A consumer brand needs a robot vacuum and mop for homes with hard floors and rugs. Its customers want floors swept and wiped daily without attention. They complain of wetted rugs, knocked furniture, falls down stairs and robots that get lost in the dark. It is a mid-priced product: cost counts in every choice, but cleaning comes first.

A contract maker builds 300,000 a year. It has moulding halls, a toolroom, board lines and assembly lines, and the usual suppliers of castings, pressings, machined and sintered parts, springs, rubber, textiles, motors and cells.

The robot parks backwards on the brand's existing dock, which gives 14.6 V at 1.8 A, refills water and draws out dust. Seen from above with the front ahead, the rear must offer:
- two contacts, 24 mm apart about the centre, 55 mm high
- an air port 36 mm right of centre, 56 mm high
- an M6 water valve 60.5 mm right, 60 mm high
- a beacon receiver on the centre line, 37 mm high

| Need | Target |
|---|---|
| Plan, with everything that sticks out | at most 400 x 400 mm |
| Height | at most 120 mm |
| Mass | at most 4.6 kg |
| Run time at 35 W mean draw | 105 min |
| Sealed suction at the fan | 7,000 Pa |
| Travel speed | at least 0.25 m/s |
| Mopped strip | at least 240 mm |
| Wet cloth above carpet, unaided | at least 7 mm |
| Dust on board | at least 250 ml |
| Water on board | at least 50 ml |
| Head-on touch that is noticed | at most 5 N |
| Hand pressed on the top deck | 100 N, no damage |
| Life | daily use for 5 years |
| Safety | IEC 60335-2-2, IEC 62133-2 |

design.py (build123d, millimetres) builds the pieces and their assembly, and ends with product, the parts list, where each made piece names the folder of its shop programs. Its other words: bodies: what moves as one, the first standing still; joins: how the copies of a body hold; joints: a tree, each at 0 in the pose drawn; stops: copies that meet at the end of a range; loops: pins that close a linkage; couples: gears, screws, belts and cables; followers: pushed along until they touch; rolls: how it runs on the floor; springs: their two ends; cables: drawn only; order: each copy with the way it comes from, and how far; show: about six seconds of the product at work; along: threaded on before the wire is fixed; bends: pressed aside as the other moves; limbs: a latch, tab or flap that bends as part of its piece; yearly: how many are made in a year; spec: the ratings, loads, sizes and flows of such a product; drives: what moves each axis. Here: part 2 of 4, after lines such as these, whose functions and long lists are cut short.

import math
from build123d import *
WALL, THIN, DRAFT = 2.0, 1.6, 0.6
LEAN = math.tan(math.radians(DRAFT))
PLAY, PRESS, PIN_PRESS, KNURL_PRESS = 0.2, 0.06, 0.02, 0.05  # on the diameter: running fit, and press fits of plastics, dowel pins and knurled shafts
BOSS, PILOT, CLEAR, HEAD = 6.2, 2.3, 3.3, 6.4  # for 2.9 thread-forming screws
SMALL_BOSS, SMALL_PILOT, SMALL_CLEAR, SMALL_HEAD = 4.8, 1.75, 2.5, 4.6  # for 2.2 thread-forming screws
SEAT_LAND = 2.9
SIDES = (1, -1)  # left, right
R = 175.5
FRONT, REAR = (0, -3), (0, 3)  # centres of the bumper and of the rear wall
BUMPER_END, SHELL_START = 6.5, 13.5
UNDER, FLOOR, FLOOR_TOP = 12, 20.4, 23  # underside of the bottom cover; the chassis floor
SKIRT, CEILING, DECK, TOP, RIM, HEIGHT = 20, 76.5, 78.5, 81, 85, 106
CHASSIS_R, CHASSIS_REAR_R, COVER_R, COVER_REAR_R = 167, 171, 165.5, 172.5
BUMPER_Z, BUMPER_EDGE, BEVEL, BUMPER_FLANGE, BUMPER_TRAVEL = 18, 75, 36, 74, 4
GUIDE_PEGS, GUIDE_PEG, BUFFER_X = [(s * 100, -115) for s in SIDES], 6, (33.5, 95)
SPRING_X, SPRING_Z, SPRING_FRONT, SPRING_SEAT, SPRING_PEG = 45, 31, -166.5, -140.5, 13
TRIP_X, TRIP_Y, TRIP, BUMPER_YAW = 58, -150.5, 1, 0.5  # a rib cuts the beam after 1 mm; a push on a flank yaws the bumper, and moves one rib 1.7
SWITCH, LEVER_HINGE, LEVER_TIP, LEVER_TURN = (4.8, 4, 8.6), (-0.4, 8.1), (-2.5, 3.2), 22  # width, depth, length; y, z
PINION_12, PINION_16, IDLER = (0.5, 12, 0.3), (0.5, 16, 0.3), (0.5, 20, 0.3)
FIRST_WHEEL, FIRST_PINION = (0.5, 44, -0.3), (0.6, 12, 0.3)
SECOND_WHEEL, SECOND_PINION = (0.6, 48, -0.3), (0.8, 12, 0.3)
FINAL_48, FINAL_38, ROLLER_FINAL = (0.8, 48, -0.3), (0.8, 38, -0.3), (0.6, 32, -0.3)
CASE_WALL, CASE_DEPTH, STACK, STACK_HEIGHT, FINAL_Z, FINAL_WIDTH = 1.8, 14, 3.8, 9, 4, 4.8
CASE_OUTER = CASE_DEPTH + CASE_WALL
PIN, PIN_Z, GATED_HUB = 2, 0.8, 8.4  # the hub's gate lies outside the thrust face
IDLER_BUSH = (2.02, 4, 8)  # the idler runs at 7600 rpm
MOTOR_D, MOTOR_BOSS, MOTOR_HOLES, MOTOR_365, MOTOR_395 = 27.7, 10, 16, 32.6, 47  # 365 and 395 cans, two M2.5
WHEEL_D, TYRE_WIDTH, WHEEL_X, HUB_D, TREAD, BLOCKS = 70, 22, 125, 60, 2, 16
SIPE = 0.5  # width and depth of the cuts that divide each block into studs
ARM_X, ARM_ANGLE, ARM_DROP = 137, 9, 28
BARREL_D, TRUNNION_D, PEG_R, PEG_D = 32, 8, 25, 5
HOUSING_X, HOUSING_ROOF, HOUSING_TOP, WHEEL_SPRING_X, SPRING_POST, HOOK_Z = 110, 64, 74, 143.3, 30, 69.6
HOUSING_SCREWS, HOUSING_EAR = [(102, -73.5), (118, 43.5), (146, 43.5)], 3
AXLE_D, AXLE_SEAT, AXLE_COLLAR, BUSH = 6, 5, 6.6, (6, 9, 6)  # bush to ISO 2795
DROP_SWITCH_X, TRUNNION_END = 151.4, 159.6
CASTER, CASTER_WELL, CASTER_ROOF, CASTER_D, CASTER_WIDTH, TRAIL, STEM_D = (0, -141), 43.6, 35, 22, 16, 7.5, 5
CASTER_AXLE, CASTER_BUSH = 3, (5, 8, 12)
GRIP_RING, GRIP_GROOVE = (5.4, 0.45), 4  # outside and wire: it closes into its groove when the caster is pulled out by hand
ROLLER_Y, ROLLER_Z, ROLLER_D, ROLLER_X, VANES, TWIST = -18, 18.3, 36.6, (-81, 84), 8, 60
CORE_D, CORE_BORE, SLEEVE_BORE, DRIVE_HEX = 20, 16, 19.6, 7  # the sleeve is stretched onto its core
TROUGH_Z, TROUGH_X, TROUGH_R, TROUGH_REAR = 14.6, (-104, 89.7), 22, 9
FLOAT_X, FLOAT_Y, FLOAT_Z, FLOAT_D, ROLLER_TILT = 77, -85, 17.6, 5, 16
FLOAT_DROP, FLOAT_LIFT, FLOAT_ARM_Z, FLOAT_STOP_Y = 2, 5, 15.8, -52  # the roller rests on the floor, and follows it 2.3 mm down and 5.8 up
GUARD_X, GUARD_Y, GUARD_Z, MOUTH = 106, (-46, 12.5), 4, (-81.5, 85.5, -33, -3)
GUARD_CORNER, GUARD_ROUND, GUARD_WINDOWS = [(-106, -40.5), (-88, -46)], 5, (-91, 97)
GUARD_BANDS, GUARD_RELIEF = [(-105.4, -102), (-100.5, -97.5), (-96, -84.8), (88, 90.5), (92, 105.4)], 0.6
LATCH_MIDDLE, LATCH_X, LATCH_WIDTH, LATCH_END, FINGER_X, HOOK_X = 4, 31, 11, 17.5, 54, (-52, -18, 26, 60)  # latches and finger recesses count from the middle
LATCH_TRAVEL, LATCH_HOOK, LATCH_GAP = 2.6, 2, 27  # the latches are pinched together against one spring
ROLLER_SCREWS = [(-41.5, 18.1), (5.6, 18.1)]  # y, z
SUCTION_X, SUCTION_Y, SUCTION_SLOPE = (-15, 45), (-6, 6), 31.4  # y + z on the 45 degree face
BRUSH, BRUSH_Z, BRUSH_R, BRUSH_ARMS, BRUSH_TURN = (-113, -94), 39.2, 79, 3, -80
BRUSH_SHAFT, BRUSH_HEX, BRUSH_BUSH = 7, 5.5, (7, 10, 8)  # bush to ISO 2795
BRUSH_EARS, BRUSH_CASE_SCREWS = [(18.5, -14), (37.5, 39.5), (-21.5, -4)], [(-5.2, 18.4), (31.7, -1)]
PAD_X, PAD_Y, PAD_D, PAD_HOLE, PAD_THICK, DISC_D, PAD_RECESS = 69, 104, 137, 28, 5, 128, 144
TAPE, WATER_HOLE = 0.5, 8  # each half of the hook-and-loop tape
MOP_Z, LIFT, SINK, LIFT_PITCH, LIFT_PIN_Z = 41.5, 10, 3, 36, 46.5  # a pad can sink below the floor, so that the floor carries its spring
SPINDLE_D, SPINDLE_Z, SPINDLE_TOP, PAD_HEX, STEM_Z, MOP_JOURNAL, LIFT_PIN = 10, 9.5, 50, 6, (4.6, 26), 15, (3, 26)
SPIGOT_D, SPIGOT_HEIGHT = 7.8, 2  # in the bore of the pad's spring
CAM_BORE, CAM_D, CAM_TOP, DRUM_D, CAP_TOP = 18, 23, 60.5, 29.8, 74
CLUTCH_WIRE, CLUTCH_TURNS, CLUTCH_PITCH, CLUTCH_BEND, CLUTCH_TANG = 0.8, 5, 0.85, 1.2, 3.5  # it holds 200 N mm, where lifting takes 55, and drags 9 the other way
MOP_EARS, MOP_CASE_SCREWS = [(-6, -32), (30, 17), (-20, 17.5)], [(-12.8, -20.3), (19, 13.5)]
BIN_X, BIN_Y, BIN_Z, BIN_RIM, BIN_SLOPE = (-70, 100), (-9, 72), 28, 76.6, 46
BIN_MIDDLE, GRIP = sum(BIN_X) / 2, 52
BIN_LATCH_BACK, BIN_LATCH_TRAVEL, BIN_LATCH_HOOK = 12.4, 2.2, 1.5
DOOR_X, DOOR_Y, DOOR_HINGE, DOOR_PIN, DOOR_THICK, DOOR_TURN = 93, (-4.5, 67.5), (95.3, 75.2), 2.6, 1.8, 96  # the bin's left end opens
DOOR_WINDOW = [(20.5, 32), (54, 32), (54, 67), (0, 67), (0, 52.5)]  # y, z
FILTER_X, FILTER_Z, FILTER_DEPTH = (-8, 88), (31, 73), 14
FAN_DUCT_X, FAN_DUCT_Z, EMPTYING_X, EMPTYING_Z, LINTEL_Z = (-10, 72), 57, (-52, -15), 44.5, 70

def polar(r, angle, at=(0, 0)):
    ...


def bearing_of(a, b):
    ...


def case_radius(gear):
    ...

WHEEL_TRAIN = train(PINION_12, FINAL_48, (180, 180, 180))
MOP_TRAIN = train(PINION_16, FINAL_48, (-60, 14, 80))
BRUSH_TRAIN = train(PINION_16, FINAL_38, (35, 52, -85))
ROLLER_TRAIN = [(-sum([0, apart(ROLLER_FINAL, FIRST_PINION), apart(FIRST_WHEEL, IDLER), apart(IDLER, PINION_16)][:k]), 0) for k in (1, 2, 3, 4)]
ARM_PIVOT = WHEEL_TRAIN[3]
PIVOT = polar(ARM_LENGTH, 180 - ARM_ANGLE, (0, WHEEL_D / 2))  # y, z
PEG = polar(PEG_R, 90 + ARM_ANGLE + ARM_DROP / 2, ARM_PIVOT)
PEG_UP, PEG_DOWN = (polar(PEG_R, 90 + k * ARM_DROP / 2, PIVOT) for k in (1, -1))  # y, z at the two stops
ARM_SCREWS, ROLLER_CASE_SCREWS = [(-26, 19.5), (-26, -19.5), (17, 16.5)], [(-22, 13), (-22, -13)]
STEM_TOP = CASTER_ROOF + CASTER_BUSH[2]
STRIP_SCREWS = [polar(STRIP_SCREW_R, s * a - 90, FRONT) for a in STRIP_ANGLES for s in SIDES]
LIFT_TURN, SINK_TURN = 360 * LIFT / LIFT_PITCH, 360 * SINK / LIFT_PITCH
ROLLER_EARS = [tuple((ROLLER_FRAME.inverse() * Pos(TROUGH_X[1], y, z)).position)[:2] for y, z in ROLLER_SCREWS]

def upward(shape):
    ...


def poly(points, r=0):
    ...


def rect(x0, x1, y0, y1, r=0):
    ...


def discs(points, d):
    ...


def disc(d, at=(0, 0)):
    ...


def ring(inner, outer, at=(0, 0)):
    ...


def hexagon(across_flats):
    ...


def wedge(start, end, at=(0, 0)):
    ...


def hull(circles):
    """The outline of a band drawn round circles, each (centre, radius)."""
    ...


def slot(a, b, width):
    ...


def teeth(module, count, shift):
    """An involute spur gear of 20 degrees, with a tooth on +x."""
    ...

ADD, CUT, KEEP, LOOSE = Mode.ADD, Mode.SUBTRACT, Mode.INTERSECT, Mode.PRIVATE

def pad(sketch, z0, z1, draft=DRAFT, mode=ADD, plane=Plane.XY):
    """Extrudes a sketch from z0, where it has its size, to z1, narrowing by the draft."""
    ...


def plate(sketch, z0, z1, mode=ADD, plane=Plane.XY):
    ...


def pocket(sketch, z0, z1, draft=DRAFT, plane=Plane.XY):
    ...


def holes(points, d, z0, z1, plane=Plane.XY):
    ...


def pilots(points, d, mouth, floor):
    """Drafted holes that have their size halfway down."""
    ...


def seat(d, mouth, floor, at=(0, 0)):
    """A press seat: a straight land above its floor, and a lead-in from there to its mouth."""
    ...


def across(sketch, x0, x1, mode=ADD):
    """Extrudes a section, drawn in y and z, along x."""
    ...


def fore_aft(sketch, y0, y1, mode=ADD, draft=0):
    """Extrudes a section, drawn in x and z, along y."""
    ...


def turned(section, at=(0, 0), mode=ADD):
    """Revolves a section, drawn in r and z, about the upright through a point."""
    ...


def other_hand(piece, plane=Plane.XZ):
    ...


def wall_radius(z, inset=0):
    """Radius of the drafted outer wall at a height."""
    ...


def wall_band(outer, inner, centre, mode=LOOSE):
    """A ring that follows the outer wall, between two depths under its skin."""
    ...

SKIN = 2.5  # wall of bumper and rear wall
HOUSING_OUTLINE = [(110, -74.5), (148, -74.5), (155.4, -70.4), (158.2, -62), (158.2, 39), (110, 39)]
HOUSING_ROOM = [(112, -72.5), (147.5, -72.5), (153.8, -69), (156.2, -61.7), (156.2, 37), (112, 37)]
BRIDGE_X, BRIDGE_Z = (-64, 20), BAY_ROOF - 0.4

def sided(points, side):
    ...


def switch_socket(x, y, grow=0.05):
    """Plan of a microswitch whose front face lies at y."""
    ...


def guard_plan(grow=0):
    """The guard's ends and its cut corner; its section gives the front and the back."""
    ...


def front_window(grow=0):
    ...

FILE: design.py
def bevel_outline():
    """Foot of the bumper's bevel, which runs out toward its two ends."""
    r, turn, runout = wall_radius(BUMPER_EDGE) + 2 * math.tan(math.radians(BEVEL)), 18, 250
    centre = polar(r - runout, -turn, FRONT)
    left = [polar(r, -turn, FRONT), polar(runout, -turn / 2, centre), polar(runout, 4, centre)]
    right = sided(left, -1)
    with BuildSketch() as sketch:
        with BuildLine():
            ThreePointArc(right[0], polar(r, -90, FRONT), left[0])
            ThreePointArc(*left)
            ThreePointArc(*right)
            Polyline(left[2], (left[2][0] - 5, 60), (right[2][0] + 5, 60), right[2])
        make_face()
    return sketch.sketch


STRIP_BOSS_TOP, LIFTER_TOP, LIFTER_X = BUMPER_Z + 9, BUMPER_FLANGE - 0.6, 172

def end_of_bumper(thickness):
    lean = (RIM - BUMPER_Z) * LEAN / 2
    return poly([(BUMPER_END + lean - thickness, BUMPER_Z), (BUMPER_END + lean, BUMPER_Z), (BUMPER_END - lean, RIM), (BUMPER_END - lean - thickness, RIM)])


def strip_boss(point, grow=0):
    return slot(point, polar(1.6, bearing_of(FRONT, point), point), SMALL_BOSS + 2 * grow)


def make_bumper():
    with BuildPart() as bumper:
        turned([(wall_radius(BUMPER_Z, SKIN), BUMPER_Z), (wall_radius(BUMPER_Z), BUMPER_Z), (wall_radius(RIM), RIM), (163.5, RIM), (161.3, BUMPER_FLANGE + WALL), (144, BUMPER_FLANGE + WALL),
                (144, BUMPER_FLANGE), (163, BUMPER_FLANGE), (164.9, 82), (167, 82), (wall_radius(74.8, SKIN), 74.8)], FRONT)
        add(plate(disc(400), BUMPER_EDGE - 1, RIM + 1, LOOSE) - pad(bevel_outline(), BUMPER_EDGE - 2, RIM + 2, BEVEL, LOOSE), mode=CUT)
        closed = turned([(169, BUMPER_Z), (R - 1, BUMPER_Z), (wall_radius(75, 1), 75), (167.5, 83.5), (164.2, 83.5), (162.2, BUMPER_FLANGE), (167.8, BUMPER_FLANGE), (167.8, LIFTER_TOP), (168.4, LIFTER_TOP)], FRONT, LOOSE)
        add(closed & across(end_of_bumper(WALL) & rect(-200, 200, LIFTER_TOP, RIM), -200, 200, LOOSE))
        across(end_of_bumper(400), -200, 200, KEEP)
        plate(rect(-170, 170, -40, 20) & disc(321, FRONT), BUMPER_FLANGE - 1, CEILING, CUT)
        # Ribs for the springs and the sensors, and buffers
        struck = pad(disc(2 * CHASSIS_R + 0.04, (0, REAR[1] - BUMPER_TRAVEL)), FLOOR - 1, BUMPER_FLANGE, mode=LOOSE)
        inside = turned([(145, SKIRT), (R - 1, SKIRT), (wall_radius(75, 1), 75), (167.5, 83.5), (164.2, 83.5), (162.2, BUMPER_FLANGE + 1), (145, BUMPER_FLANGE + 1)], FRONT, LOOSE)
        for s in SIDES:
            for x, face in ((SPRING_X - 2.6, SPRING_FRONT), (SPRING_X + 2.6, SPRING_FRONT), (TRIP_X, TRIP_Y - TRIP)):
                add(inside & pad(rect(s * x - 1.2, s * x + 1.2, -180, face + (RIM - SPRING_Z) * LEAN), RIM, SPRING_Z - 5, mode=LOOSE))
            for x in BUFFER_X:  # these ride on the chassis wall where the flange has left it, and meet it at the end of the stroke
                add((inside & pad(rect(s * x - 1.2, s * x + 1.2, -180, -120), RIM, FLOOR, mode=LOOSE)) - struck)
            x, y = GUIDE_PEGS[s < 0]
            plate(slot((x, y - 0.15), (x, y - BUMPER_TRAVEL - 0.1), GUIDE_PEG + 0.3), BUMPER_FLANGE, CEILING, CUT)
        for point in STRIP_SCREWS:
            pad(strip_boss(point), STRIP_BOSS_TOP, BUMPER_Z)
            add(pad(strip_boss(point, 0.2), RIM, LIFTER_TOP, mode=LOOSE) & closed)  # gusset under the bevel, where the mould's lifter ends
        for x, y in STRIP_SCREWS[-2:]:  # flats along which the two end lifters leave
            plate(rect(math.copysign(LIFTER_X, x), math.copysign(R - 1.5, x), y - 3, y + 3), STRIP_BOSS_TOP - 1, BUMPER_FLANGE)
        pilots(STRIP_SCREWS, SMALL_PILOT, BUMPER_Z, STRIP_BOSS_TOP - 1.2)
        fore_aft(front_window(), -190, -165, CUT)
    return bumper.part


def make_bumper_strip():
    bottom = UNDER + 1
    with BuildPart() as strip:
        turned([(166.6, bottom), (173.2, bottom), (R - 0.2, bottom + 3.4), (R - 0.2, BUMPER_Z), (R - SKIN, BUMPER_Z), (R - SKIN - 0.1, bottom + 3.6), (171.8, bottom + 1.8), (166.6, bottom + 1.8)], FRONT)
        plate(rect(-200, 200, -200, BUMPER_END), 0, SKIRT, KEEP)
        pad(discs(STRIP_SCREWS, 6.8), bottom + 1.7, BUMPER_Z, 1)
        holes(STRIP_SCREWS, SMALL_HEAD, bottom, bottom + 2.4)
        holes(STRIP_SCREWS, SMALL_CLEAR, bottom, BUMPER_Z)
    return strip.part


def make_sensor_window():
    with BuildPart() as window:
        add(wall_band(0.2, SKIN, FRONT) & fore_aft(front_window(-0.1), -190, -160, LOOSE))
        add(wall_band(SKIN, SKIN + 1.2, FRONT) & fore_aft(front_window(2.5), -190, -160, LOOSE))
    return window.part


# ---- Gears and gear cases
def make_first_gear():
    with BuildPart() as gear:
        plate(disc(GATED_HUB), 0, 1.5)
        plate(teeth(*FIRST_WHEEL), 1.5, 4.5)
        plate(teeth(*FIRST_PINION), 4.5, STACK_HEIGHT)
        holes([(0, 0)], PIN + 0.15, 0, STACK_HEIGHT)
    return gear.part


def make_second_gear():
    with BuildPart() as gear:
        plate(teeth(*SECOND_PINION), 0, 5.5)
        plate(teeth(*SECOND_WHEEL), 5.5, 8.5)
        plate(disc(GATED_HUB), 8.5, STACK_HEIGHT)
        holes([(0, 0)], PIN + 0.15, 0, STACK_HEIGHT)
    return gear.part


def make_idler_gear():
    with BuildPart() as gear:
        pad(disc(7.4), 4.4, 0)
        plate(teeth(*IDLER), 4.4, 7.7)
        plate(disc(GATED_HUB), 7.7, STACK_HEIGHT)
        holes([(0, 0)], IDLER_BUSH[1] - PRESS, 0, IDLER_BUSH[2])
        holes([(0, 0)], PIN + 0.6, 0, STACK_HEIGHT)
    return gear.part


def final_gear_blank(gear, hub):
    """Toothed rim on a web; used inside BuildPart."""
    plate(teeth(*gear), FINAL_Z, FINAL_Z + FINAL_WIDTH)
    rim = gear[0] * gear[1] - 7
    for z0, z1 in ((FINAL_Z, FINAL_Z + 1.2), (FINAL_Z + FINAL_WIDTH - 1.2, FINAL_Z + FINAL_WIDTH)):
        plate(ring(hub, rim), z0, z1, CUT)


def make_wheel_gear():
    with BuildPart() as gear:
        final_gear_blank(FINAL_48, 11.6)
        plate(disc(11.6), STACK, 10.7)
        holes([(0, 0)], AXLE_COLLAR - 0.08, 0, CASE_DEPTH)
    return gear.part


def make_brush_gear():
    end = BRUSH_Z - 8
    with BuildPart() as gear:
        final_gear_blank(FINAL_38, 8.5)
        pad(disc(6), FINAL_Z, 1)
        pad(disc(8.7), FINAL_Z + FINAL_WIDTH - 1.2, CASE_DEPTH - 0.2, 1)
        pad(disc(BRUSH_SHAFT - 0.08), CASE_DEPTH - 0.2, end - 3.3)
        pad(hexagon(BRUSH_HEX), end - 3.3, end - 0.2)
        pocket(disc(3), 1, end - 11)
        pilots([(0, 0)], SMALL_PILOT, end - 0.2, end - 9.4)
    return gear.part


def make_roller_gear():
    with BuildPart() as gear:
        plate(teeth(*ROLLER_FINAL), 4.2, 7.9)
        plate(disc(14), 3.4, 4.2)
        plate(disc(12 + PRESS), -2.6, 3.4)
        pocket(hexagon(DRIVE_HEX + 0.4), -2.6, 5.9)
    return gear.part


def case_outline(axes, radii, grow=0):
    return hull([(at, r + grow) for at, r in zip(axes, radii)])


def case_radii(final):
    return [case_radius(final), case_radius(SECOND_WHEEL), case_radius(FIRST_WHEEL), 12.8]


ROLLER_RADII = [12.6, case_radius(FIRST_WHEEL), 9, 12.8]


def motor_screws(axes):
    return [polar(MOTOR_HOLES / 2, bearing_of(axes[3], axes[1]) + a, axes[3]) for a in (90, -90)]


def gear_case(axes, radii, screws, ears=()):
    """The tub that carries motor and gear pins; used inside BuildPart."""
    outline = case_outline(axes, radii)
    nearest = lambda point: min(axes, key=lambda at: math.dist(at, point))
    pad(outline, 0, CASE_DEPTH)
    for ear in ears:
        pad(slot(ear, polar(5, bearing_of(ear, nearest(ear)), ear), 7.4), 0, CASE_WALL)
    pocket(case_outline(axes, radii, -CASE_WALL + 0.13), CASE_DEPTH, CASE_WALL)
    pad(discs(screws, SMALL_BOSS + 0.2), 0, CASE_DEPTH)
    pilots(screws, SMALL_PILOT, CASE_DEPTH, CASE_WALL + 2)
    plate(discs(axes[1:3], 5), CASE_WALL, STACK - 0.2)
    holes(axes[1:3], PIN - PIN_PRESS, PIN_Z, STACK)
    holes([axes[3]], MOTOR_BOSS + 0.1, 0, CASE_WALL)
    holes(motor_screws(axes), 2.7, 0, CASE_WALL)
    if ears:
        holes(ears, CLEAR, 0, CASE_WALL)


def gear_cover(axes, radii, screws):
    """The lid of a gear case, with a lip that registers in the tub; used inside BuildPart."""
    plate(case_outline(axes, radii, -0.13) + discs(screws, SMALL_BOSS + 0.2), CASE_DEPTH, CASE_OUTER)
    lip = case_outline(axes, radii, -CASE_WALL) - case_outline(axes, radii, -CASE_WALL - 1.1) - discs(screws, SMALL_BOSS + 0.6)
    plate(lip + discs(axes[1:3], 5), STACK + STACK_HEIGHT + 0.2, CASE_DEPTH)
    holes(axes[1:3], PIN + 0.05, STACK + STACK_HEIGHT, PIN_Z + 14.1)
    holes(screws, SMALL_CLEAR, CASE_DEPTH, CASE_OUTER)


# ---- Drive wheels
BUSH_Z = (-7, 10.9)  # the axle's inner and outer bush


def make_left_wheel_arm():
    with BuildPart() as arm:
        gear_case(WHEEL_TRAIN, case_radii(FINAL_48), ARM_SCREWS)
        # Barrel round the motor, which is the inner pivot
        plate(ring(26, BARREL_D + 0.5, ARM_PIVOT) - case_outline(WHEEL_TRAIN, case_radii(FINAL_48), -1), 0, CASE_WALL)
        pad(disc(BARREL_D + 0.5, ARM_PIVOT), 0, HOUSING_X - ARM_X - 1)
        pocket(disc(MOTOR_D + 0.9, ARM_PIVOT), HOUSING_X - ARM_X - 1, 0)
        # Horn and peg for the spring
        plate(hull([(PEG, 3.4), (ARM_PIVOT, 12)]) - disc(24, ARM_PIVOT), 0, CASE_WALL)
        pad(disc(PEG_D + 0.2, PEG), CASE_WALL, CASE_DEPTH + 1)
        pad(slot(PEG, polar(12.4, bearing_of(ARM_PIVOT, PEG), ARM_PIVOT), THIN), CASE_WALL, 4.5)
        # Boss of the axle
        pad(disc(BUSH[1] + 4.4), 0, BUSH_Z[0])
        plate(disc(9), CASE_WALL, STACK - 0.2)
        holes([(0, 0)], BUSH[1] - PRESS, BUSH_Z[0], BUSH_Z[0] + BUSH[2])
        holes([(0, 0)], AXLE_D + 1, BUSH_Z[0], STACK)
    return arm.part


def make_right_wheel_arm():
    return other_hand(make_left_wheel_arm())


def make_left_arm_cover():
    with BuildPart() as cover:
        gear_cover(WHEEL_TRAIN, case_radii(FINAL_48), ARM_SCREWS)
        plate(disc(BUSH[1] + 4), BUSH_Z[1], BUSH_Z[1] + BUSH[2] + 1.4)
        holes([(0, 0)], BUSH[1] - PRESS, BUSH_Z[1], BUSH_Z[1] + BUSH[2])
        plate(disc(11.5, ARM_PIVOT), CASE_OUTER, 18.6)  # shoulder and outer pivot
        pad(disc(TRUNNION_D, ARM_PIVOT), 18.6, TRUNNION_END - ARM_X)
        pocket(disc(3.6, ARM_PIVOT), CASE_DEPTH, 20)
    return cover.part


def make_right_arm_cover():
    return other_hand(make_left_arm_cover())


def notch(at, d):
    """A seat that is open downward."""
    return disc(d, at) + poly([(at[0] - d / 2, at[1]), (at[0] - d / 2 - 0.4, 10), (at[0] + d / 2 + 0.4, 10), (at[0] + d / 2, at[1])])


HOOK_BACK = SPRING_POST + 4.2
DROP_STOP = PEG_DOWN[0] + PEG_D / 2
DROP_SWITCH_Y = DROP_STOP + 0.8


def make_left_wheel_housing():
    step = ARM_X + 0.3
    with BuildPart() as housing:
        pad(poly(HOUSING_OUTLINE, 2), FLOOR_TOP, HOUSING_ROOF)
        pad(rect(HOUSING_X + 0.5, step + WALL, -28.5, 28.5, 2), HOUSING_ROOF, HOUSING_TOP)
        pad(rect(155, TRUNNION_END + 0.2, PIVOT[0] - 9, PIVOT[0] + 9), FLOOR_TOP, PIVOT[1] + 10)  # bears the outer pivot
        for (x, y), way in zip(HOUSING_SCREWS, (5, -90, -90)):
            pad(slot((x, y), polar(8, way, (x, y)), 6.6), FLOOR_TOP, FLOOR_TOP + HOUSING_EAR)
        (x, y), ear = HOUSING_SCREWS[0], FLOOR_TOP + HOUSING_EAR  # a gusset ties the front ear to the front wall
        gusset = fore_aft(poly([(x + 3.1, ear), (x + 12, ear), (x + 12, ear + 16), (HOUSING_X + 0.5, ear + 16), (x + 3.2, ear + 4)]), y - 2, y + 2, LOOSE)
        add(gusset & pad(rect(x, x + 14, y - 0.9, y + 1), ear, ear + 16, mode=LOOSE))
        pocket(poly(HOUSING_ROOM, 1), FLOOR_TOP, HOUSING_ROOF - WALL)
        pocket(rect(HOUSING_X + 2.5, step, -26.5, 26.5, 1), HOUSING_ROOF - WALL, HOUSING_TOP - WALL)
        holes(HOUSING_SCREWS, CLEAR, FLOOR_TOP, FLOOR_TOP + HOUSING_EAR)
        across(notch(PIVOT, BARREL_D + 0.3), 108, 113, CUT)
        across(notch(PIVOT, TRUNNION_D + PLAY), 155, 161, CUT)
        pad(rect(step + 0.1, step + WALL, -4, 4), HOUSING_ROOF - WALL, WHEEL_D / 2 + case_radius(FINAL_48))  # upper stop
        # Socket of the drop switch, whose side wall is the lower stop
        plate(switch_socket(DROP_SWITCH_X, DROP_SWITCH_Y, 1.2), HOUSING_ROOF - WALL, HOUSING_ROOF + 1.2)
        pad(rect(147.3, DROP_SWITCH_X - SWITCH[0] / 2 - 0.1, DROP_STOP - 0.1, DROP_STOP + 10), HOUSING_ROOF, PEG_DOWN[1] + 2.5)
        plate(switch_socket(DROP_SWITCH_X, DROP_SWITCH_Y), HOUSING_ROOF - 0.5, HOUSING_ROOF + 1.2, CUT)
        plate(rect(ARM_X - 1, 153.5, -68.5, DROP_STOP - 0.9) + rect(ARM_X - 1, ARM_X + 5.5, -60, -41.5), HOUSING_ROOF - WALL, HOUSING_ROOF + 2, CUT)
        # Hook of the spring
        across(poly([(SPRING_POST, HOUSING_ROOF), (HOOK_BACK, HOUSING_ROOF), (HOOK_BACK, HOOK_Z), (HOOK_BACK + 1.4, HOOK_Z), (HOOK_BACK + 1.4, HOOK_Z + 2), (SPRING_POST, HOOK_Z + 2)]), WHEEL_SPRING_X - 1.4, WHEEL_SPRING_X + 1.4)
        plate(rect(WHEEL_SPRING_X - 2, WHEEL_SPRING_X + 2, HOOK_BACK, HOOK_BACK + 2), HOUSING_ROOF - WALL, HOUSING_ROOF, CUT)
    return housing.part


def make_right_wheel_housing():
    return other_hand(make_left_wheel_housing(), Plane.YZ)


HUB_Z = WHEEL_X - TYRE_WIDTH / 2 - ARM_X  # inner face of the wheel
AXLE_END = BUSH_Z[0] - 8
HUB_KEYS = [polar(HUB_D / 2, 45 * k) for k in range(8)]


def hub_rim():
    return disc(HUB_D) + discs(HUB_KEYS, 2)


def make_wheel_hub():
    outer = HUB_Z + TYRE_WIDTH
    with BuildPart() as hub:
        pad(hub_rim(), outer, HUB_Z)
        pocket(disc(HUB_D - 2 * WALL), outer, HUB_Z + WALL)
        pad(disc(AXLE_SEAT + 5), HUB_Z + WALL, BUSH_Z[0] - 0.3)
        for k in range(6):
            pad(Rot(0, 0, 60 * k) * rect(4, HUB_D / 2 - 1.2, -0.7, 0.7), HUB_Z + WALL, BUSH_Z[0] - 4)
        holes([(0, 0)], AXLE_SEAT - KNURL_PRESS, AXLE_END - 0.3, 0)
        pocket(disc(AXLE_SEAT + 1), HUB_Z, AXLE_END - WALL)
    return hub.part


def make_tyre():
    middle, pitch, half = HUB_Z + TYRE_WIDTH / 2, 360 / BLOCKS, TYRE_WIDTH / 2 - 0.6
    with BuildPart() as tyre:
        plate(disc(WHEEL_D - 2 * TREAD), HUB_Z, HUB_Z + TYRE_WIDTH)
        for row, way in enumerate((1, -1)):
            angles = [ARM_ANGLE + 90 + pitch * (k + row / 2) for k in range(BLOCKS)]
            blocks = Sketch([wedge(a - 0.36 * pitch, a + 0.36 * pitch).face() for a in angles]) & ring(WHEEL_D - 3 * TREAD, WHEEL_D)
            sipe = rect(WHEEL_D / 2 - SIPE, WHEEL_D, -SIPE / 2, SIPE / 2).face()
            plate(blocks - [Rot(0, 0, a + 0.144 * pitch * k) * sipe for a in angles for k in (-1.5, -0.5, 0.5, 1.5)], middle, middle + way * half)
            for z in (middle + way * half * k / 3 for k in (1, 2)):
                plate(ring(WHEEL_D - 1.2 * SIPE, WHEEL_D + 2), z - SIPE / 2, z + SIPE / 2, CUT)
        pocket(hub_rim(), HUB_Z + TYRE_WIDTH, HUB_Z)
    return tyre.part


AXLE_PROFILE = [(AXLE_SEAT / 2 - 0.4, AXLE_END), (AXLE_SEAT / 2, AXLE_END + 0.4), (AXLE_SEAT / 2, BUSH_Z[0] - 0.3), (AXLE_D / 2 - 0.03, BUSH_Z[0] - 0.3), (AXLE_D / 2 - 0.03, STACK), (AXLE_COLLAR / 2, STACK + 0.3),
                (AXLE_COLLAR / 2, 10.3), (AXLE_D / 2 - 0.03, 10.6), (AXLE_D / 2 - 0.03, 16.2), (AXLE_D / 2 - 0.4, 16.6)]


def make_wheel_axle():
    with BuildPart() as axle:
        turned([(0, AXLE_PROFILE[0][1]), *AXLE_PROFILE, (0, AXLE_PROFILE[-1][1])])
    return axle.part


# ---- Caster, about its swivel axis
FORK_TOP, WHEEL_ROOF = 26, CASTER_D + 1.2


def make_caster_fork():
    with BuildPart() as fork:
        dome = [(0, 7), (11, 7), (15.5, 8.4), (18.8, 11.4), (20.4, 15.5), (20.8, FORK_TOP), (0, FORK_TOP)]
        turned(dome)
        turned([(0, 8.8), (10.7, 8.8), (14.6, 10), (17.3, 12.5), (18.6, 15.9), (19, FORK_TOP), (0, FORK_TOP)], mode=CUT)
        add(pad(rect(-CASTER_WIDTH / 2 - 3.6, CASTER_WIDTH / 2 + 3.6, TRAIL - CASTER_D / 2 - 1 - THIN, 25, 3), 7, WHEEL_ROOF + WALL, mode=LOOSE) & turned([(0, 7.5), (11, 7.5), (15.3, 8.9), (18.4, 11.7), (19.9, 15.6), (20.3, FORK_TOP), (0, FORK_TOP)], mode=LOOSE))
        pocket(rect(-CASTER_WIDTH / 2 - 0.4, CASTER_WIDTH / 2 + 0.4, TRAIL - CASTER_D / 2 - 1, 30, 1.5), 6, WHEEL_ROOF)
        pad(disc(STEM_D + 4.6), WHEEL_ROOF + WALL, CASTER_ROOF - 1.2)
        holes([(0, 0)], STEM_D - KNURL_PRESS, WHEEL_ROOF + WALL, CASTER_ROOF)
        across(disc(CASTER_AXLE - 2 * PIN_PRESS, (TRAIL, CASTER_D / 2)), -25, 25, CUT)
    return fork.part


def make_caster_wheel():
    half, r = CASTER_WIDTH / 2, CASTER_D / 2
    with BuildPart() as wheel:
        with BuildSketch(Plane.XZ):
            with BuildLine():
                ThreePointArc((r - 1.6, -half), (r, 0), (r - 1.6, half))
                Polyline((r - 1.6, half), (r - 3, half), (r - 3.2, 1.2), (3.5, 1.2), (3.3, half), (1.6, half), (1.6, -half), (3.3, -half), (3.5, -1.2), (r - 3.2, -1.2), (r - 3, -half), (r - 1.6, -half))
            make_face()
        revolve(axis=Axis.Z)
    return wheel.part


STEM_R, GROOVE_Z = STEM_D / 2 - 0.02, (STEM_TOP + 0.02, STEM_TOP + GRIP_RING[1] + 0.2)
STEM_PROFILE = [(STEM_D / 2 - 0.4, 26), (STEM_D / 2, 26.4), (STEM_D / 2, CASTER_ROOF - 1.2), (3.8, CASTER_ROOF - 1.2), (3.8, CASTER_ROOF), (STEM_R, CASTER_ROOF), (STEM_R, GROOVE_Z[0]), (GRIP_GROOVE / 2, GROOVE_Z[0]),
                (GRIP_GROOVE / 2, GROOVE_Z[1]), (STEM_R, GROOVE_Z[1]), (STEM_R, STEM_TOP + 2), (STEM_R - 0.6, STEM_TOP + 2.6)]


def make_caster_stem():
    with BuildPart() as stem:
        turned([(0, STEM_PROFILE[0][1]), *STEM_PROFILE, (0, STEM_PROFILE[-1][1])])
    return stem.part


# ---- Roller module
ROLLER = (ROLLER_Y, ROLLER_Z)
IDLE_WALL, CAP_D, LEDGE = -84.5, 14, TROUGH_Z + WALL
KNOB_X, POST_Y = LATCH_X + LATCH_WIDTH / 2, (11.2, 13.6)  # a latch's outer face, and its hooked post


def trough_section(inset=0):
    r, slope = TROUGH_R - inset, SUCTION_SLOPE - inset * math.sqrt(2)
    rear, top = TROUGH_REAR - inset, ROLLER_Z + r
    arch = disc(2 * r, ROLLER) & rect(-60, ROLLER_Y, ROLLER_Z, 60)
    return arch + poly([(ROLLER_Y - r - 0.1, TROUGH_Z), (rear, TROUGH_Z), (rear - 0.1, slope - rear + 0.1), (slope - top, top), (ROLLER_Y, top), ROLLER, (ROLLER_Y - r, ROLLER_Z)])


def make_roller_housing():
    x0, x1 = TROUGH_X
    with BuildPart() as housing:
        across(trough_section(), x0, x1)
        for y, _ in ROLLER_SCREWS:  # blocks for the gear case's screws
            plate(rect(x1 - 10, x1, y - 3.3, y + 3.3), TROUGH_Z, TROUGH_Z + 7)
        pad(rect(x0, x1, -60, 30), TROUGH_Z, 45, mode=KEEP)
        for a, b in ((x0 + WALL, IDLE_WALL - WALL), (IDLE_WALL, x1 - WALL)):
            room = across(trough_section(WALL), x0, x1, LOOSE) & pad(rect(a, b, -60, 30), TROUGH_Z, 45, mode=LOOSE)
            add(room - plate(rect(x1 - 10, x1, ROLLER_SCREWS[1][0] - 3.3, 30), 0, 50, LOOSE), mode=CUT)
        lugs = [Pos(LATCH_MIDDLE, 0) * rect(s * (KNOB_X + 0.3), s * (KNOB_X + 8), TROUGH_REAR - 1, POST_Y[1], 0.5) for s in SIDES]
        plate(rect(-70, 70, GUARD_Y[0] + 1.8, ROLLER_Y - TROUGH_R + 1) + lugs, TROUGH_Z, LEDGE)  # for the guard's hooks and latches
        section = [(-39, TROUGH_Z), (-39, TROUGH_Z + 9), (-47, FLOAT_ARM_Z + 5.6), (-70, FLOAT_ARM_Z + 5.6), (-80, TROUGH_Z + 5.6), (FLOAT_Y - 3, TROUGH_Z + 5.6), (FLOAT_Y - 3, TROUGH_Z), (-80, TROUGH_Z),
                   (-70, FLOAT_ARM_Z), (-43, FLOAT_ARM_Z), (-41, TROUGH_Z)]
        for s in SIDES:  # arms on which it floats
            arm = across(poly(section), s * FLOAT_X - 3, s * FLOAT_X + 3, LOOSE)
            add(arm & pad(rect(s * FLOAT_X - 2, s * FLOAT_X + 2, FLOAT_Y - 3, -30), TROUGH_Z, 30, mode=LOOSE))
            across(disc(FLOAT_D, (FLOAT_Y, FLOAT_Z)), s * FLOAT_X - 5.2, s * FLOAT_X + 5.2)
        reach, lift = ROLLER_Y + 1.5 - FLOAT_Y, math.radians(FLOAT_LIFT)  # a rib meets the chassis' bridge at the top of the float
        plate(rect(-46, -34, ROLLER_Y - 0.3, ROLLER_Y + 1.5), ROLLER_Z + TROUGH_R - 1, FLOAT_Z + (BRIDGE_Z - FLOAT_Z - reach * math.sin(lift)) / math.cos(lift))
        plate(rect(*SUCTION_X, *SUCTION_Y, 2), TROUGH_Z + 3, 50, CUT)
        across(notch(ROLLER, CAP_D + 0.2), IDLE_WALL - 3, IDLE_WALL + 1, CUT)
        across(notch(ROLLER, 24.8), x1 - 3, x1 + 1, CUT)
        across(discs(ROLLER_SCREWS, PILOT), x1 - 8.8, x1 + 1, CUT)
    return housing.part


def make_roller_gear_case():
    with BuildPart() as case:
        gear_case(ROLLER_TRAIN, ROLLER_RADII, ROLLER_CASE_SCREWS)
        plate(slot(*ROLLER_EARS, 7.4) - case_outline(ROLLER_TRAIN, ROLLER_RADII, -1), 0, CASE_WALL)
        holes(ROLLER_EARS, CLEAR, 0, CASE_WALL)
        pad(disc(24.4), 0, -3, 1)
        pad(disc(24), CASE_WALL, 3.4, 1)
        pilots([(0, 0)], 21 - 0.04, 3.4, -1.6)  # 6801 bearing
        pocket(disc(18), 0, -3)
        holes(ROLLER_TRAIN[1:3], PIN - PIN_PRESS, PIN_Z, STACK)
    return case.part


def make_roller_gear_cover():
    with BuildPart() as cover:
        gear_cover(ROLLER_TRAIN, ROLLER_RADII, ROLLER_CASE_SCREWS)
    return cover.part


ROLLER_LENGTH = ROLLER_X[1] - ROLLER_X[0]
END_PIN = 3.2  # from each end of the core
ROLLER_PINS = (END_PIN, ROLLER_LENGTH - END_PIN)


def make_roller_sleeve():
    body, outline = CORE_D / 2 + 2, []
    for k in range(VANES):
        a = 360 * k / VANES
        outline += [polar(body, a - 5), polar(ROLLER_D / 2, a + 5), polar(ROLLER_D / 2, a + 8.5), polar(body, a + 5)]
    with BuildPart() as sleeve:
        section = poly(outline).face()
        add(Solid.extrude_linear_with_rotation(section, (0, 0, 0), (0, 0, ROLLER_LENGTH), TWIST))
        holes([(0, 0)], SLEEVE_BORE, 0, ROLLER_LENGTH)
    return sleeve.part


def make_roller_core():
    with BuildPart() as core:
        plate(ring(CORE_BORE, CORE_D), 0, ROLLER_LENGTH)
        across(discs([(0, z) for z in ROLLER_PINS], PIN), -CORE_D, CORE_D, CUT)
    return core.part


def roller_end(stub, length):
    """Pinned plug, flange and stub; used inside BuildPart."""
    plate(disc(CORE_D), 0, 1.5)
    turned([(0, -6), (CORE_BORE / 2 - 0.5, -6), (CORE_BORE / 2 + 0.045, -5.5), (CORE_BORE / 2 + 0.045, 0), (0, 0)])
    pad(stub, 1.5, length)
    pocket(disc(CORE_BORE - 4), -6, -0.5)
    pocket(disc(2.6), -0.5, length - 2)
    across(disc(PIN + 0.1, (0, -END_PIN)), -CORE_D, CORE_D, CUT)


def make_roller_drive_end():
    with BuildPart() as end:
        roller_end(hexagon(DRIVE_HEX), 6.3)  # short, so that the roller can be tipped out of its socket
        pad(hexagon(DRIVE_HEX - 0.1), 6.3, 7.9, 25)
    return end.part


def make_roller_idle_end():
    with BuildPart() as end:
        roller_end(disc(6), 9)
    return end.part


def make_roller_cap():
    with BuildPart() as cap:
        turned([(3.1, 1.7), (12.8, 1.7), (12.8, 3.1), (CAP_D / 2, 3.1), (CAP_D / 2 - 0.1, 10.8), (0, 10.8), (0, 9.3), (3.05, 9.3)])  # the flange is the hair shield
    return cap.part


RECESS_Z, RECESS_Y, TUNNEL_REAR = 9.4, 1.5, TROUGH_REAR - WALL  # roof and front of the finger recesses; the latches' stems run in a tunnel between them
LATCH_ROOF, LATCH_COVER_X = RECESS_Z + THIN, KNOB_X + 3.5


def guard_section(inset=0):
    (y0, y1), z = GUARD_Y, GUARD_Z + inset
    with BuildSketch() as sketch:
        add(poly([(y0 + inset, TROUGH_Z), (y0 + inset + 0.1, 10.5 + inset / 2), (-40.5 + inset / 2, z), (y1 - inset - 0.2, z), (y1 - inset, TROUGH_Z)]))
        fillet(sketch.vertices().group_by(Axis.Y)[0].sort_by(Axis.X)[-1], GUARD_ROUND - inset)
    return Sketch(upward(sketch.sketch))


def finger_recess(s, grow=0):
    inner = KNOB_X - LATCH_WIDTH - 0.2 - grow
    return Pos(LATCH_MIDDLE, 0) * (rect(0, s * (FINGER_X + grow), RECESS_Y - grow, 30, 3 + grow) & rect(s * inner, s * 100, -10, 20))


def hook_window(x):
    return rect(x - 3.7, x + 3.7, GUARD_Y[0] + THIN - 0.25, GUARD_Y[0] + 3.6)

def make_roller_guard():
    floor, front, (x0, x1) = GUARD_Z + THIN, ROLLER_Y - TROUGH_R, TROUGH_X
    with BuildPart() as guard:
        across(guard_section(), -GUARD_X, GUARD_X)
        pad(guard_plan(), TROUGH_Z, 0, mode=KEEP)
        for a, b in GUARD_BANDS:
            across(Pos(0, -GUARD_RELIEF) * guard_section() & rect(-28, 11.4, 0, 8.5), a, b)
        plate(Sketch([rect(x - 4.6, x + 4.6, -12.6, 7.4, 2).face() for x in GUARD_WINDOWS]), GUARD_Z - 2 * GUARD_RELIEF, GUARD_Z + 0.2)
        body = across(guard_section(0.5), -GUARD_X, GUARD_X, LOOSE)
        add(across(guard_section(THIN), -GUARD_X, GUARD_X, LOOSE) & pad(guard_plan(-THIN), TROUGH_Z, 0, mode=LOOSE), mode=CUT)
        # Four walls meet the housing's, and shut the suction chamber
        walls = rect(IDLE_WALL - WALL, x1 - 0.2, front, TROUGH_REAR) - rect(IDLE_WALL - 0.3, x1 - 1.8, front + 1.5, TUNNEL_REAR)
        tunnel = Pos(LATCH_MIDDLE, 0) * rect(-LATCH_X, LATCH_X, RECESS_Y - THIN, RECESS_Y)
        for plan, top in ((walls, TROUGH_Z), (tunnel, LATCH_ROOF), *((finger_recess(s, THIN), LATCH_ROOF) for s in SIDES)):
            add(pad(plan, GUARD_Z, top, mode=LOOSE) & body)
        across(disc(CAP_D + 0.2, ROLLER), IDLE_WALL - 3, IDLE_WALL, CUT)  # saddles of the bearing cap and the gear case
        across(disc(25.3, ROLLER), x1 - 2, GUARD_X, CUT)
        pad(rect(-93.8, -92.1, ROLLER_Y - 4, ROLLER_Y + 4), floor, ROLLER_Z)  # behind the cap
        pad(rect(x0 + WALL + 0.1, x0 + WALL + 1.8, ROLLER_Y - 8, ROLLER_Y + 4), floor, ROLLER_Z)  # against the housing's end wall
        for x in (-66, 70):  # behind its rear wall, so that the hooks stay on their ledge
            add(pad(rect(x - 0.8, x + 0.8, TROUGH_REAR + 0.05, GUARD_Y[1] - 0.8), floor, TROUGH_Z + 1.6, mode=LOOSE) & (body + plate(rect(x - 1, x + 1, 0, 20), TROUGH_Z, 20, LOOSE)))
        # Room for the fingers, the latches and their cover
        middle = Pos(LATCH_MIDDLE, 0)
        for s in SIDES:
            pocket(finger_recess(s), GUARD_Z, RECESS_Z)
            pocket(middle * rect(s * (KNOB_X - LATCH_WIDTH - 0.2), s * (KNOB_X + 0.08), RECESS_Y, 20), TROUGH_Z, RECESS_Z - 0.01)
        pocket(middle * rect(-LATCH_X, LATCH_X, RECESS_Y - 0.1, TUNNEL_REAR + 0.1), LATCH_ROOF, floor)
        pocket(middle * rect(-LATCH_COVER_X - 0.15, LATCH_COVER_X + 0.15, 0, TROUGH_REAR + 1), TROUGH_Z, LATCH_ROOF)
        plate(rect(MOUTH[0] - 2.7, *MOUTH[1:], 1.5), 0, floor, CUT)
        plate(Sketch([rect(x - 3, x + 3, -11, 6, 1).face() for x in GUARD_WINDOWS]), 0, floor, CUT)
        for x in HOOK_X:
            y, lip = GUARD_Y[0], MOUTH[2]
            across(poly([(y, TROUGH_Z), (y + THIN, TROUGH_Z), (y + THIN, LEDGE + 0.1), (y + 2.8, LEDGE + 0.1), (y + 2.8, LEDGE + 1), (y + THIN, LEDGE + 2), (y, LEDGE + 2)]), x - 3, x + 3)
            pocket(hook_window(x), GUARD_Z, LEDGE + 0.1, 1)
            across(poly([(lip - 6, GUARD_Z), (lip - 4, GUARD_Z - 0.8), (lip + 1.5, GUARD_Z - 0.8), (lip + 1.5, floor - 0.6), (lip, floor), (lip - 0.5, GUARD_Z)]), x - 3.7, x + 3.7)  # a tooth keeps rugs out
    return guard.part


def make_left_guard_latch():
    """Knob, stem and hooked post, about the latches' middle."""
    bottom, top, hook = GUARD_Z + 0.6, LATCH_ROOF - 0.2, LEDGE + 0.05
    inner, tip = KNOB_X - LATCH_WIDTH + LATCH_TRAVEL - 0.2, KNOB_X + 0.3 + LATCH_HOOK
    with BuildPart() as latch:
        pad(rect(inner, KNOB_X, RECESS_Y + 0.25, LATCH_END, 1), top, bottom)
        across(rect(-10, LATCH_END + 0.3, bottom, 30, GUARD_ROUND), 0, 50, KEEP)
        pad(rect(LATCH_GAP / 2, inner + 1.5, RECESS_Y + 0.15, TUNNEL_REAR - 0.15), top, GUARD_Z + THIN + 0.15)
        pocket(rect(inner + 1.5, KNOB_X - 3, RECESS_Y + 1.8, LATCH_END - 4, 0.5), top, bottom + WALL)
        pocket(rect(LATCH_GAP / 2 + THIN, inner - 0.2, RECESS_Y + 1.7, TUNNEL_REAR - 1.7), top, GUARD_Z + 2 * THIN)
        post = [(KNOB_X - 2.8, top), (KNOB_X, top), (KNOB_X + 0.07, hook), (tip, hook), (tip, hook + 0.45), (KNOB_X - 0.3, hook + 3.3), (KNOB_X - 2.7, hook + 3.3)]
        add(fore_aft(poly(post), 0, 20, LOOSE) & pad(rect(0, 50, *POST_Y), top, 30, mode=LOOSE))
    return latch.part


def make_right_guard_latch():
    return other_hand(make_left_guard_latch(), Plane.YZ)


def make_latch_cover():
    """It shuts the latches in, and carries the chamber's rear wall across them."""
    with BuildPart() as cover:
        plate(rect(-LATCH_COVER_X, LATCH_COVER_X, 0.6, POST_Y[0] - 0.5), LATCH_ROOF, LATCH_ROOF + 1.5)
        plate(rect(-LATCH_COVER_X, LATCH_COVER_X, TUNNEL_REAR + 0.2, TROUGH_REAR - 0.2), LATCH_ROOF + 1.5, TROUGH_Z)
    return cover.part


SQUEEGEE = [(MOUTH[3] + y, z) for y, z in ((4, GUARD_Z), (0, GUARD_Z), (-2.6, 0.4), (-2, 0), (0.5, GUARD_Z - 0.9), (4, GUARD_Z - 0.9))]


def make_squeegee():
    with BuildPart() as blade:
        across(poly(SQUEEGEE), *MOUTH[:2])
    return blade.part


BELLOWS_LENGTH = (BIN_SLOPE - SUCTION_SLOPE) / math.sqrt(2) + 2  # the bin presses it back by more than the roller's drop opens the gap
BELLOWS_FLARE, BELLOWS_WALL = [(0, 1.3), (1.8, 1.3), (4.4, 3.4), (7, 1.6), (BELLOWS_LENGTH, 4.2)], 1.1  # one fold and a lip


def bellows_mouth(grow):
    half = (SUCTION_X[1] - SUCTION_X[0]) / 2
    return rect(-half - grow, half + grow, -8.5 - grow, 8.5 + grow, 2 + grow)


def make_duct_bellows():
    with BuildPart() as bellows:
        for mode, grow in ((ADD, BELLOWS_WALL), (CUT, 0)):
            loft([Pos(0, 0, z) * bellows_mouth(flare + grow).face() for z, flare in BELLOWS_FLARE], ruled=True, mode=mode)
        plate(bellows_mouth(1.8) - bellows_mouth(0.1), 0, 1.2)
    return bellows.part


# ---- Side brush
def make_brush_case():
    with BuildPart() as case:
        gear_case(BRUSH_TRAIN, case_radii(FINAL_38), BRUSH_CASE_SCREWS, BRUSH_EARS)
        pad(disc(9.6), CASE_WALL, STACK, 1)
        pocket(disc(6 + PLAY + 0.1), STACK, 0, 1)
    return case.part


def make_brush_cover():
    bore, outer, length = BRUSH_BUSH
    with BuildPart() as cover:
        gear_cover(BRUSH_TRAIN, case_radii(FINAL_38), BRUSH_CASE_SCREWS)
        pad(disc(outer + 4), CASE_OUTER, CASE_DEPTH + length + 1.4)
        seat(outer - PRESS, CASE_DEPTH, CASE_DEPTH + length)
        holes([(0, 0)], bore + 0.6, CASE_DEPTH, CASE_DEPTH + length + 2)
    return cover.part


TUFT_WIDTH = 3.6
TUFT_LINE = [(16, 7.6), (34, 4.2), (46, 2.1), (58, 1.2), (BRUSH_R, 1.2)]  # r, z of the tuft's middle


def make_brush_hub():
    (r0, z0), (r1, z1) = TUFT_LINE[:2]
    star = lambda start, root, tip: Sketch([Rot(0, 0, 360 * k / BRUSH_ARMS) * poly([(start, -root), (r1 + 2, -tip), (r1 + 2, tip), (start, root)]).face() for k in range(BRUSH_ARMS)])
    with BuildPart() as hub:
        turned([(0, 6.4), (3, 6.4), (3, 4.8), (5, 4.8), (5, 8.6), (11, 8.4), (11.4, z0 - 0.6), (12.9, z0 - 0.6), (13.2, z0 + 1.5), (12.6, 10), (10, 10.6), (5.2, 10.8), (5, 11.3), (0, 11.3)])
        add(turned([(12, z0 - 0.6), (r0, z0 - 1.1), (r1, z1 - 1.1), (r1, z1 + 2.3), (r0, z0 + 2.3), (12, z0 + 2.4)], mode=LOOSE) & plate(star(10, 4.1, 3), 0, 12, LOOSE))
        groove = turned([(r0, 0), (r1 + 1, 0), (r1 + 1, z1 + 1.1), (r1, z1 + 1.1), (r0, z0 + 1.1)], mode=LOOSE)
        add(groove & plate(star(10, TUFT_WIDTH / 2 + 0.03, TUFT_WIDTH / 2 + 0.03), 0, 12, LOOSE), mode=CUT)
        plate(hexagon(BRUSH_HEX + 0.1), 8.2, 12, CUT)
        holes([(0, 0)], SMALL_CLEAR, 0, 12)
    return hub.part


def make_bristle_tuft():
    with BuildPart() as tuft:
        upper, lower = ([(r + 0.05, z + way * 1.07) for r, z in TUFT_LINE] for way in (1, -1))
        fore_aft(poly(upper + lower[::-1]), -TUFT_WIDTH / 2, TUFT_WIDTH / 2)
    return tuft.part


# ---- Mop drives and pads
def make_left_mop_case():
    start = DRUM_D / 2 + 1.5
    with BuildPart() as case:
        gear_case(MOP_TRAIN, case_radii(FINAL_48), MOP_CASE_SCREWS, MOP_EARS)
        holes([(0, 0)], CAM_D + PLAY, 0, CASE_WALL)
        for s in SIDES:  # lugs for the clutch spring's tang
            pad(rect(CLUTCH_BEND + s * (CLUTCH_WIRE / 2 + 0.05), CLUTCH_BEND + s * 3, start, start + 3.6), 0, -6)
    return case.part


def make_right_mop_case():
    return other_hand(make_left_mop_case())


MOP_BEARING_Z = 13


def make_left_mop_cover():
    z = MOP_BEARING_Z
    with BuildPart() as cover:
        gear_cover(MOP_TRAIN, case_radii(FINAL_48), MOP_CASE_SCREWS)
        turned([(0, z), (13.8, z), (14, CASE_DEPTH), (13.9, z + 6.8), (0, z + 6.8)])
        seat(24 - PRESS, z, z + 5)  # 6802 bearing
        holes([(0, 0)], 21, z, z + 5.3)
        holes([(0, 0)], SPINDLE_D + 0.5, z, z + 7)
    return cover.part


def make_right_mop_cover():
    return other_hand(make_left_mop_cover())


def make_left_mop_gear():
    """Stands upright on the pad's axis. Its sleeve has two ramps; the lift pin lies along x, near their feet."""
    top, web, foot, radius = MOP_Z - FINAL_Z, MOP_Z - FINAL_Z - 1.2, LIFT_PIN_Z - 1.85, LIFT_PIN[0] / 2
    lean = (CAM_TOP - MOP_Z + WALL) * LEAN
    with BuildPart() as gear:
        final_gear_blank(FINAL_48, 14.6)
        add(gear.part.mirror(Plane.XY).moved(Pos(0, 0, MOP_Z)), mode=Mode.REPLACE)
        shoulder, journal = MOP_Z - MOP_BEARING_Z, (MOP_JOURNAL + PRESS) / 2
        turned([(0, shoulder - 5), (journal - 0.25, shoulder - 5), (journal, shoulder - SEAT_LAND), (journal, shoulder), (8.3, shoulder), (8.5, web - 1), (7.45, web - 1), (7.35, MOP_Z), (0, MOP_Z)])
        turned([(CAM_BORE / 2, web), (12.3, web), (12.2, MOP_Z - WALL), (CAM_D / 2, MOP_Z - WALL), (CAM_D / 2 - lean, CAM_TOP), (CAM_BORE / 2 + lean + 0.04, CAM_TOP)])
        for mouth in (shoulder - 5, MOP_Z):  # the bore is drafted from both ends
            pocket(disc(SPINDLE_D + 0.15 + 2 * abs(mouth - top) * LEAN), mouth, top)
        steps = [(SINK_TURN + LIFT_TURN) * k / 10 - SINK_TURN for k in range(11)]
        for half in (0, 180):
            loft([Rot(0, 0, half + a) * Plane.XZ.location * rect(8, 13, foot + LIFT * a / LIFT_TURN, CAM_TOP + 2).face() for a in steps], mode=CUT)
            for angle, way, z in ((-SINK_TURN, -1, foot - SINK), (LIFT_TURN, 1, foot + LIFT)):  # the pin's room at the two stops
                pocket(Rot(0, 0, half + angle) * rect(7.8, 13, -way * 0.5, way * radius), z - 0.01, CAM_TOP + 1, -DRAFT)
    return gear.part


def make_right_mop_gear():
    return other_hand(make_left_mop_gear(), Plane.YZ)


CLUTCH_HEIGHT = CLUTCH_TURNS * CLUTCH_PITCH + CLUTCH_WIRE
GUIDE_WAIST = MOP_Z + CLUTCH_HEIGHT + 0.4


def make_lift_guide():
    """A drum round the ramps, with a groove for each end of the lift pin."""
    r, z, top, groove = DRUM_D / 2, GUIDE_WAIST, CAM_TOP - 0.2, LIFT_PIN[0] / 2 + 0.08
    with BuildPart() as guide:
        turned([(0, MOP_Z), (r - 0.5, MOP_Z), (r - 0.06, MOP_Z + 0.4), (r, z), (r + 1.1, z), (r + 1.1, z + 1.4), (r - 0.2, z + 1.4), (r - 0.35, top), (0, top)])
        room = disc(CAM_D + 0.25) + rect(-LIFT_PIN[1] / 2 - 0.2, LIFT_PIN[1] / 2 + 0.2, -groove, groove)
        for end in (MOP_Z, top):
            pocket(room, z, end, -DRAFT)
    return guide.part


def make_clutch_spring():
    """A wrap spring: it tightens on the drum one way, and lets it go the other."""
    r, z = (DRUM_D + CLUTCH_WIRE) / 2, CLUTCH_WIRE / 2
    with BuildPart() as clutch:
        with BuildLine(Plane.XY.offset(z)) as tang:
            FilletPolyline((r + CLUTCH_BEND + CLUTCH_TANG, -CLUTCH_BEND), (r, -CLUTCH_BEND), (r, 0.1), radius=CLUTCH_BEND)
        with BuildSketch(Plane.YZ.offset(r + CLUTCH_BEND + CLUTCH_TANG)):
            with Locations((-CLUTCH_BEND, z)):
                Circle(CLUTCH_WIRE / 2 - 0.01)
        sweep(path=tang.wire())
        plate(ring(DRUM_D - 0.1, DRUM_D + 2 * CLUTCH_WIRE), 0, CLUTCH_HEIGHT)
    return clutch.part


def make_lift_cap():
    flange, roof, bore = CAM_TOP + THIN, CAP_TOP - THIN, SPINDLE_D + 1.4
    with BuildPart() as cap:
        plate(disc(DRUM_D - 2), CAM_TOP, flange)
        plate(ring(CAM_BORE - 2.4, CAM_BORE + 0.3), CAM_TOP - 1.5, CAM_TOP)  # centres it in the sleeve
        pad(disc(bore + 2 * THIN), flange, CAP_TOP)
        pocket(disc(bore), CAM_TOP, roof)
        pad(ring(SPIGOT_D - 2.4, SPIGOT_D), roof, roof - 3)  # centres the spring
    return cap.part


MAGNET_SEAT, SPINDLE_BORE, SPINDLE_HEX, LIFT_PIN_HOLE = STEM_Z[1] + 3, 6.1, PAD_HEX + 0.15, 2.98


def make_mop_spindle():
    with BuildPart() as spindle:
        plate(disc(SPINDLE_D), SPINDLE_Z, SPINDLE_TOP)
        plate(disc(SPIGOT_D), SPINDLE_TOP, SPINDLE_TOP + SPIGOT_HEIGHT)  # keeps the spring on the shoulder
        spigot_rims, body_rims = spindle.edges().filter_by(GeomType.CIRCLE).group_by(SortBy.RADIUS)
        chamfer([*body_rims, spigot_rims.sort_by(Axis.Z)[-1]], 0.3)
        holes([(0, 0)], SPINDLE_BORE, SPINDLE_Z, MAGNET_SEAT)
        plate(hexagon(SPINDLE_HEX), SPINDLE_Z, STEM_Z[1] + 0.1, CUT)
        across(disc(LIFT_PIN_HOLE, (0, LIFT_PIN_Z)), -6, 6, CUT)
    return spindle.part


STEM_KEY, STEM_KEY_Z = 2.5, 7  # the disc's melt runs through this hole


def make_pad_stem():
    with BuildPart() as stem:
        plate(hexagon(PAD_HEX), *STEM_Z)
        fore_aft(disc(STEM_KEY, (0, STEM_KEY_Z)), -PAD_HEX, PAD_HEX, CUT)
    return stem.part


WATER_HOLES = [polar(d, 30 * k + 15) for k in range(12) for d in (38, 50)]


def make_pad_disc():
    top, r, hub = PAD_THICK + 1.8, DISC_D / 2, PAD_HOLE / 2 - 0.5
    with BuildPart() as pad_disc:
        turned([(0, 3), (hub - 0.2, 3), (hub, PAD_THICK), (r, PAD_THICK), (r - 0.1, 9), (r - 1.4, 9), (r - 1.5, top), (r - 7.5, top), (r - 7.6, 9), (r - 8.8, 9), (r - 8.9, top), (hub - THIN, top), (hub - THIN - 0.2, STEM_Z[0]), (5.4, STEM_Z[0]),
                (5.3, 9), (0, 9)])
        plate(Sketch([Rot(0, 0, 30 * k) * rect(hub - 1, r - 8.2, -0.6, 0.6).face() for k in range(12)]), top, 9)
        plate(Sketch([Rot(0, 0, 7.5 * k) * Pos(r - 4.4, 0) * Rot(0, 0, 25 * (-1) ** k) * rect(-3.9, 3.9, -0.55, 0.55).face() for k in range(48)]), top, 9)
        holes(WATER_HOLES, WATER_HOLE, PAD_THICK, top)  # water runs through to the cloth
        add(make_pad_stem(), mode=CUT)
    return pad_disc.part


PAD_OUTLINE, PILE = [polar(PAD_D / 2 - 2.4 * (k % 2), 3 * k) for k in range(120)], PAD_THICK - 2 * TAPE


def make_mop_pad():
    with BuildPart() as cloth:
        plate(poly(PAD_OUTLINE) - disc(PAD_HOLE), 0, PILE)
    return cloth.part


# ---- Bin, ducts and tank
def bin_outline(inset=0, end=BIN_X[1]):
    return rect(BIN_X[0] + inset, end - inset, BIN_Y[0] + inset, BIN_Y[1] - inset, 6 - inset)


def bin_body(inset=0, end=BIN_X[1]):
    slope = BIN_SLOPE + inset * math.sqrt(2)
    return pad(bin_outline(inset, end), BIN_RIM, BIN_Z + inset, mode=LOOSE) - across(poly([(-20, 0), (slope, 0), (-20, slope + 20)]), -120, 120, LOOSE)


def latch_plan(grow=0, back=BIN_LATCH_BACK):
    return rect(BIN_MIDDLE - CUP / 2 - grow, BIN_MIDDLE + CUP / 2 + grow, -20, back + grow, 2 + grow)


LATCH_Z, CUP = 66.5, GRIP - 3.2
UPRIGHT = Rot(90 - DRAFT, 0, 0)  # on a drafted wall that faces the front
FLAP_PLACE = Pos(0, BIN_Y[1] - BIN_RIM * LEAN) * UPRIGHT
INLET_PLACE = Pos(sum(SUCTION_X) / 2, 0.7, BIN_SLOPE + WALL * math.sqrt(2) - 0.7) * Rot(-45, 0, 0)
FILTER_Y = BIN_Y[1] - 0.2


FLAP, FLAP_THICK, FLAP_ROOT = (EMPTYING_X[0] + 3, EMPTYING_X[1] - 3, 46.6, 74), 1.5, 69.5
INLET_FLAP, INLET_FLAP_THICK = (-32, 32, -5, 20), 0.6


def bin_windows():
    """What is cut into the rear wall: the filter's pocket, which grips it at its floor, and the emptying port with its flap's seat."""
    (x0, x1), (z0, z1), rear = FILTER_X, FILTER_Z, BIN_Y[1] + 1
    return (fore_aft(rect(x0 - 0.12, x1 + 0.12, z0 - 0.12, z1 + 0.12), rear, FILTER_Y - FILTER_DEPTH, LOOSE, DRAFT)
            + fore_aft(rect(x0 + 3, x1 - 3, z0 + 2.5, z1 - 2.5, 2), rear, FILTER_Y - FILTER_DEPTH - 2.5, LOOSE, DRAFT)
            + FLAP_PLACE * plate(rect(FLAP[0] - 0.4, FLAP[1] + 0.4, FLAP[2] - 0.4, FLAP[3] + 0.4, 2.4), -1.2, FLAP_THICK, LOOSE)
            + fore_aft(rect(FLAP[0] + 1.8, FLAP[1] - 1.8, FLAP[2] + 1.6, FLAP_ROOT - 0.6, 2), rear, BIN_Y[1] - 5, LOOSE, DRAFT))


def door_recess():
    """What is cut into the left end: room for the door between two cheeks, and the window that it shuts."""
    return pad(rect(*DOOR_Y, BIN_Z - 5, BIN_RIM + 1), DOOR_X, 130, -DRAFT, LOOSE, Plane.YZ) + pad(poly(DOOR_WINDOW, 2), DOOR_X + 0.1, DOOR_X - 3.5, DRAFT, LOOSE, Plane.YZ)


def filter_sleeve(grow=0):
    return rect(FILTER_X[0] - 2.3 - grow, DOOR_X - 1, FILTER_Y - FILTER_DEPTH - WALL - grow, BIN_Y[1] - 1 + grow) + rect(FLAP[0] - 2.3 - grow, FILTER_X[0], BIN_Y[1] - 4 - grow, BIN_Y[1] - 1 + grow)
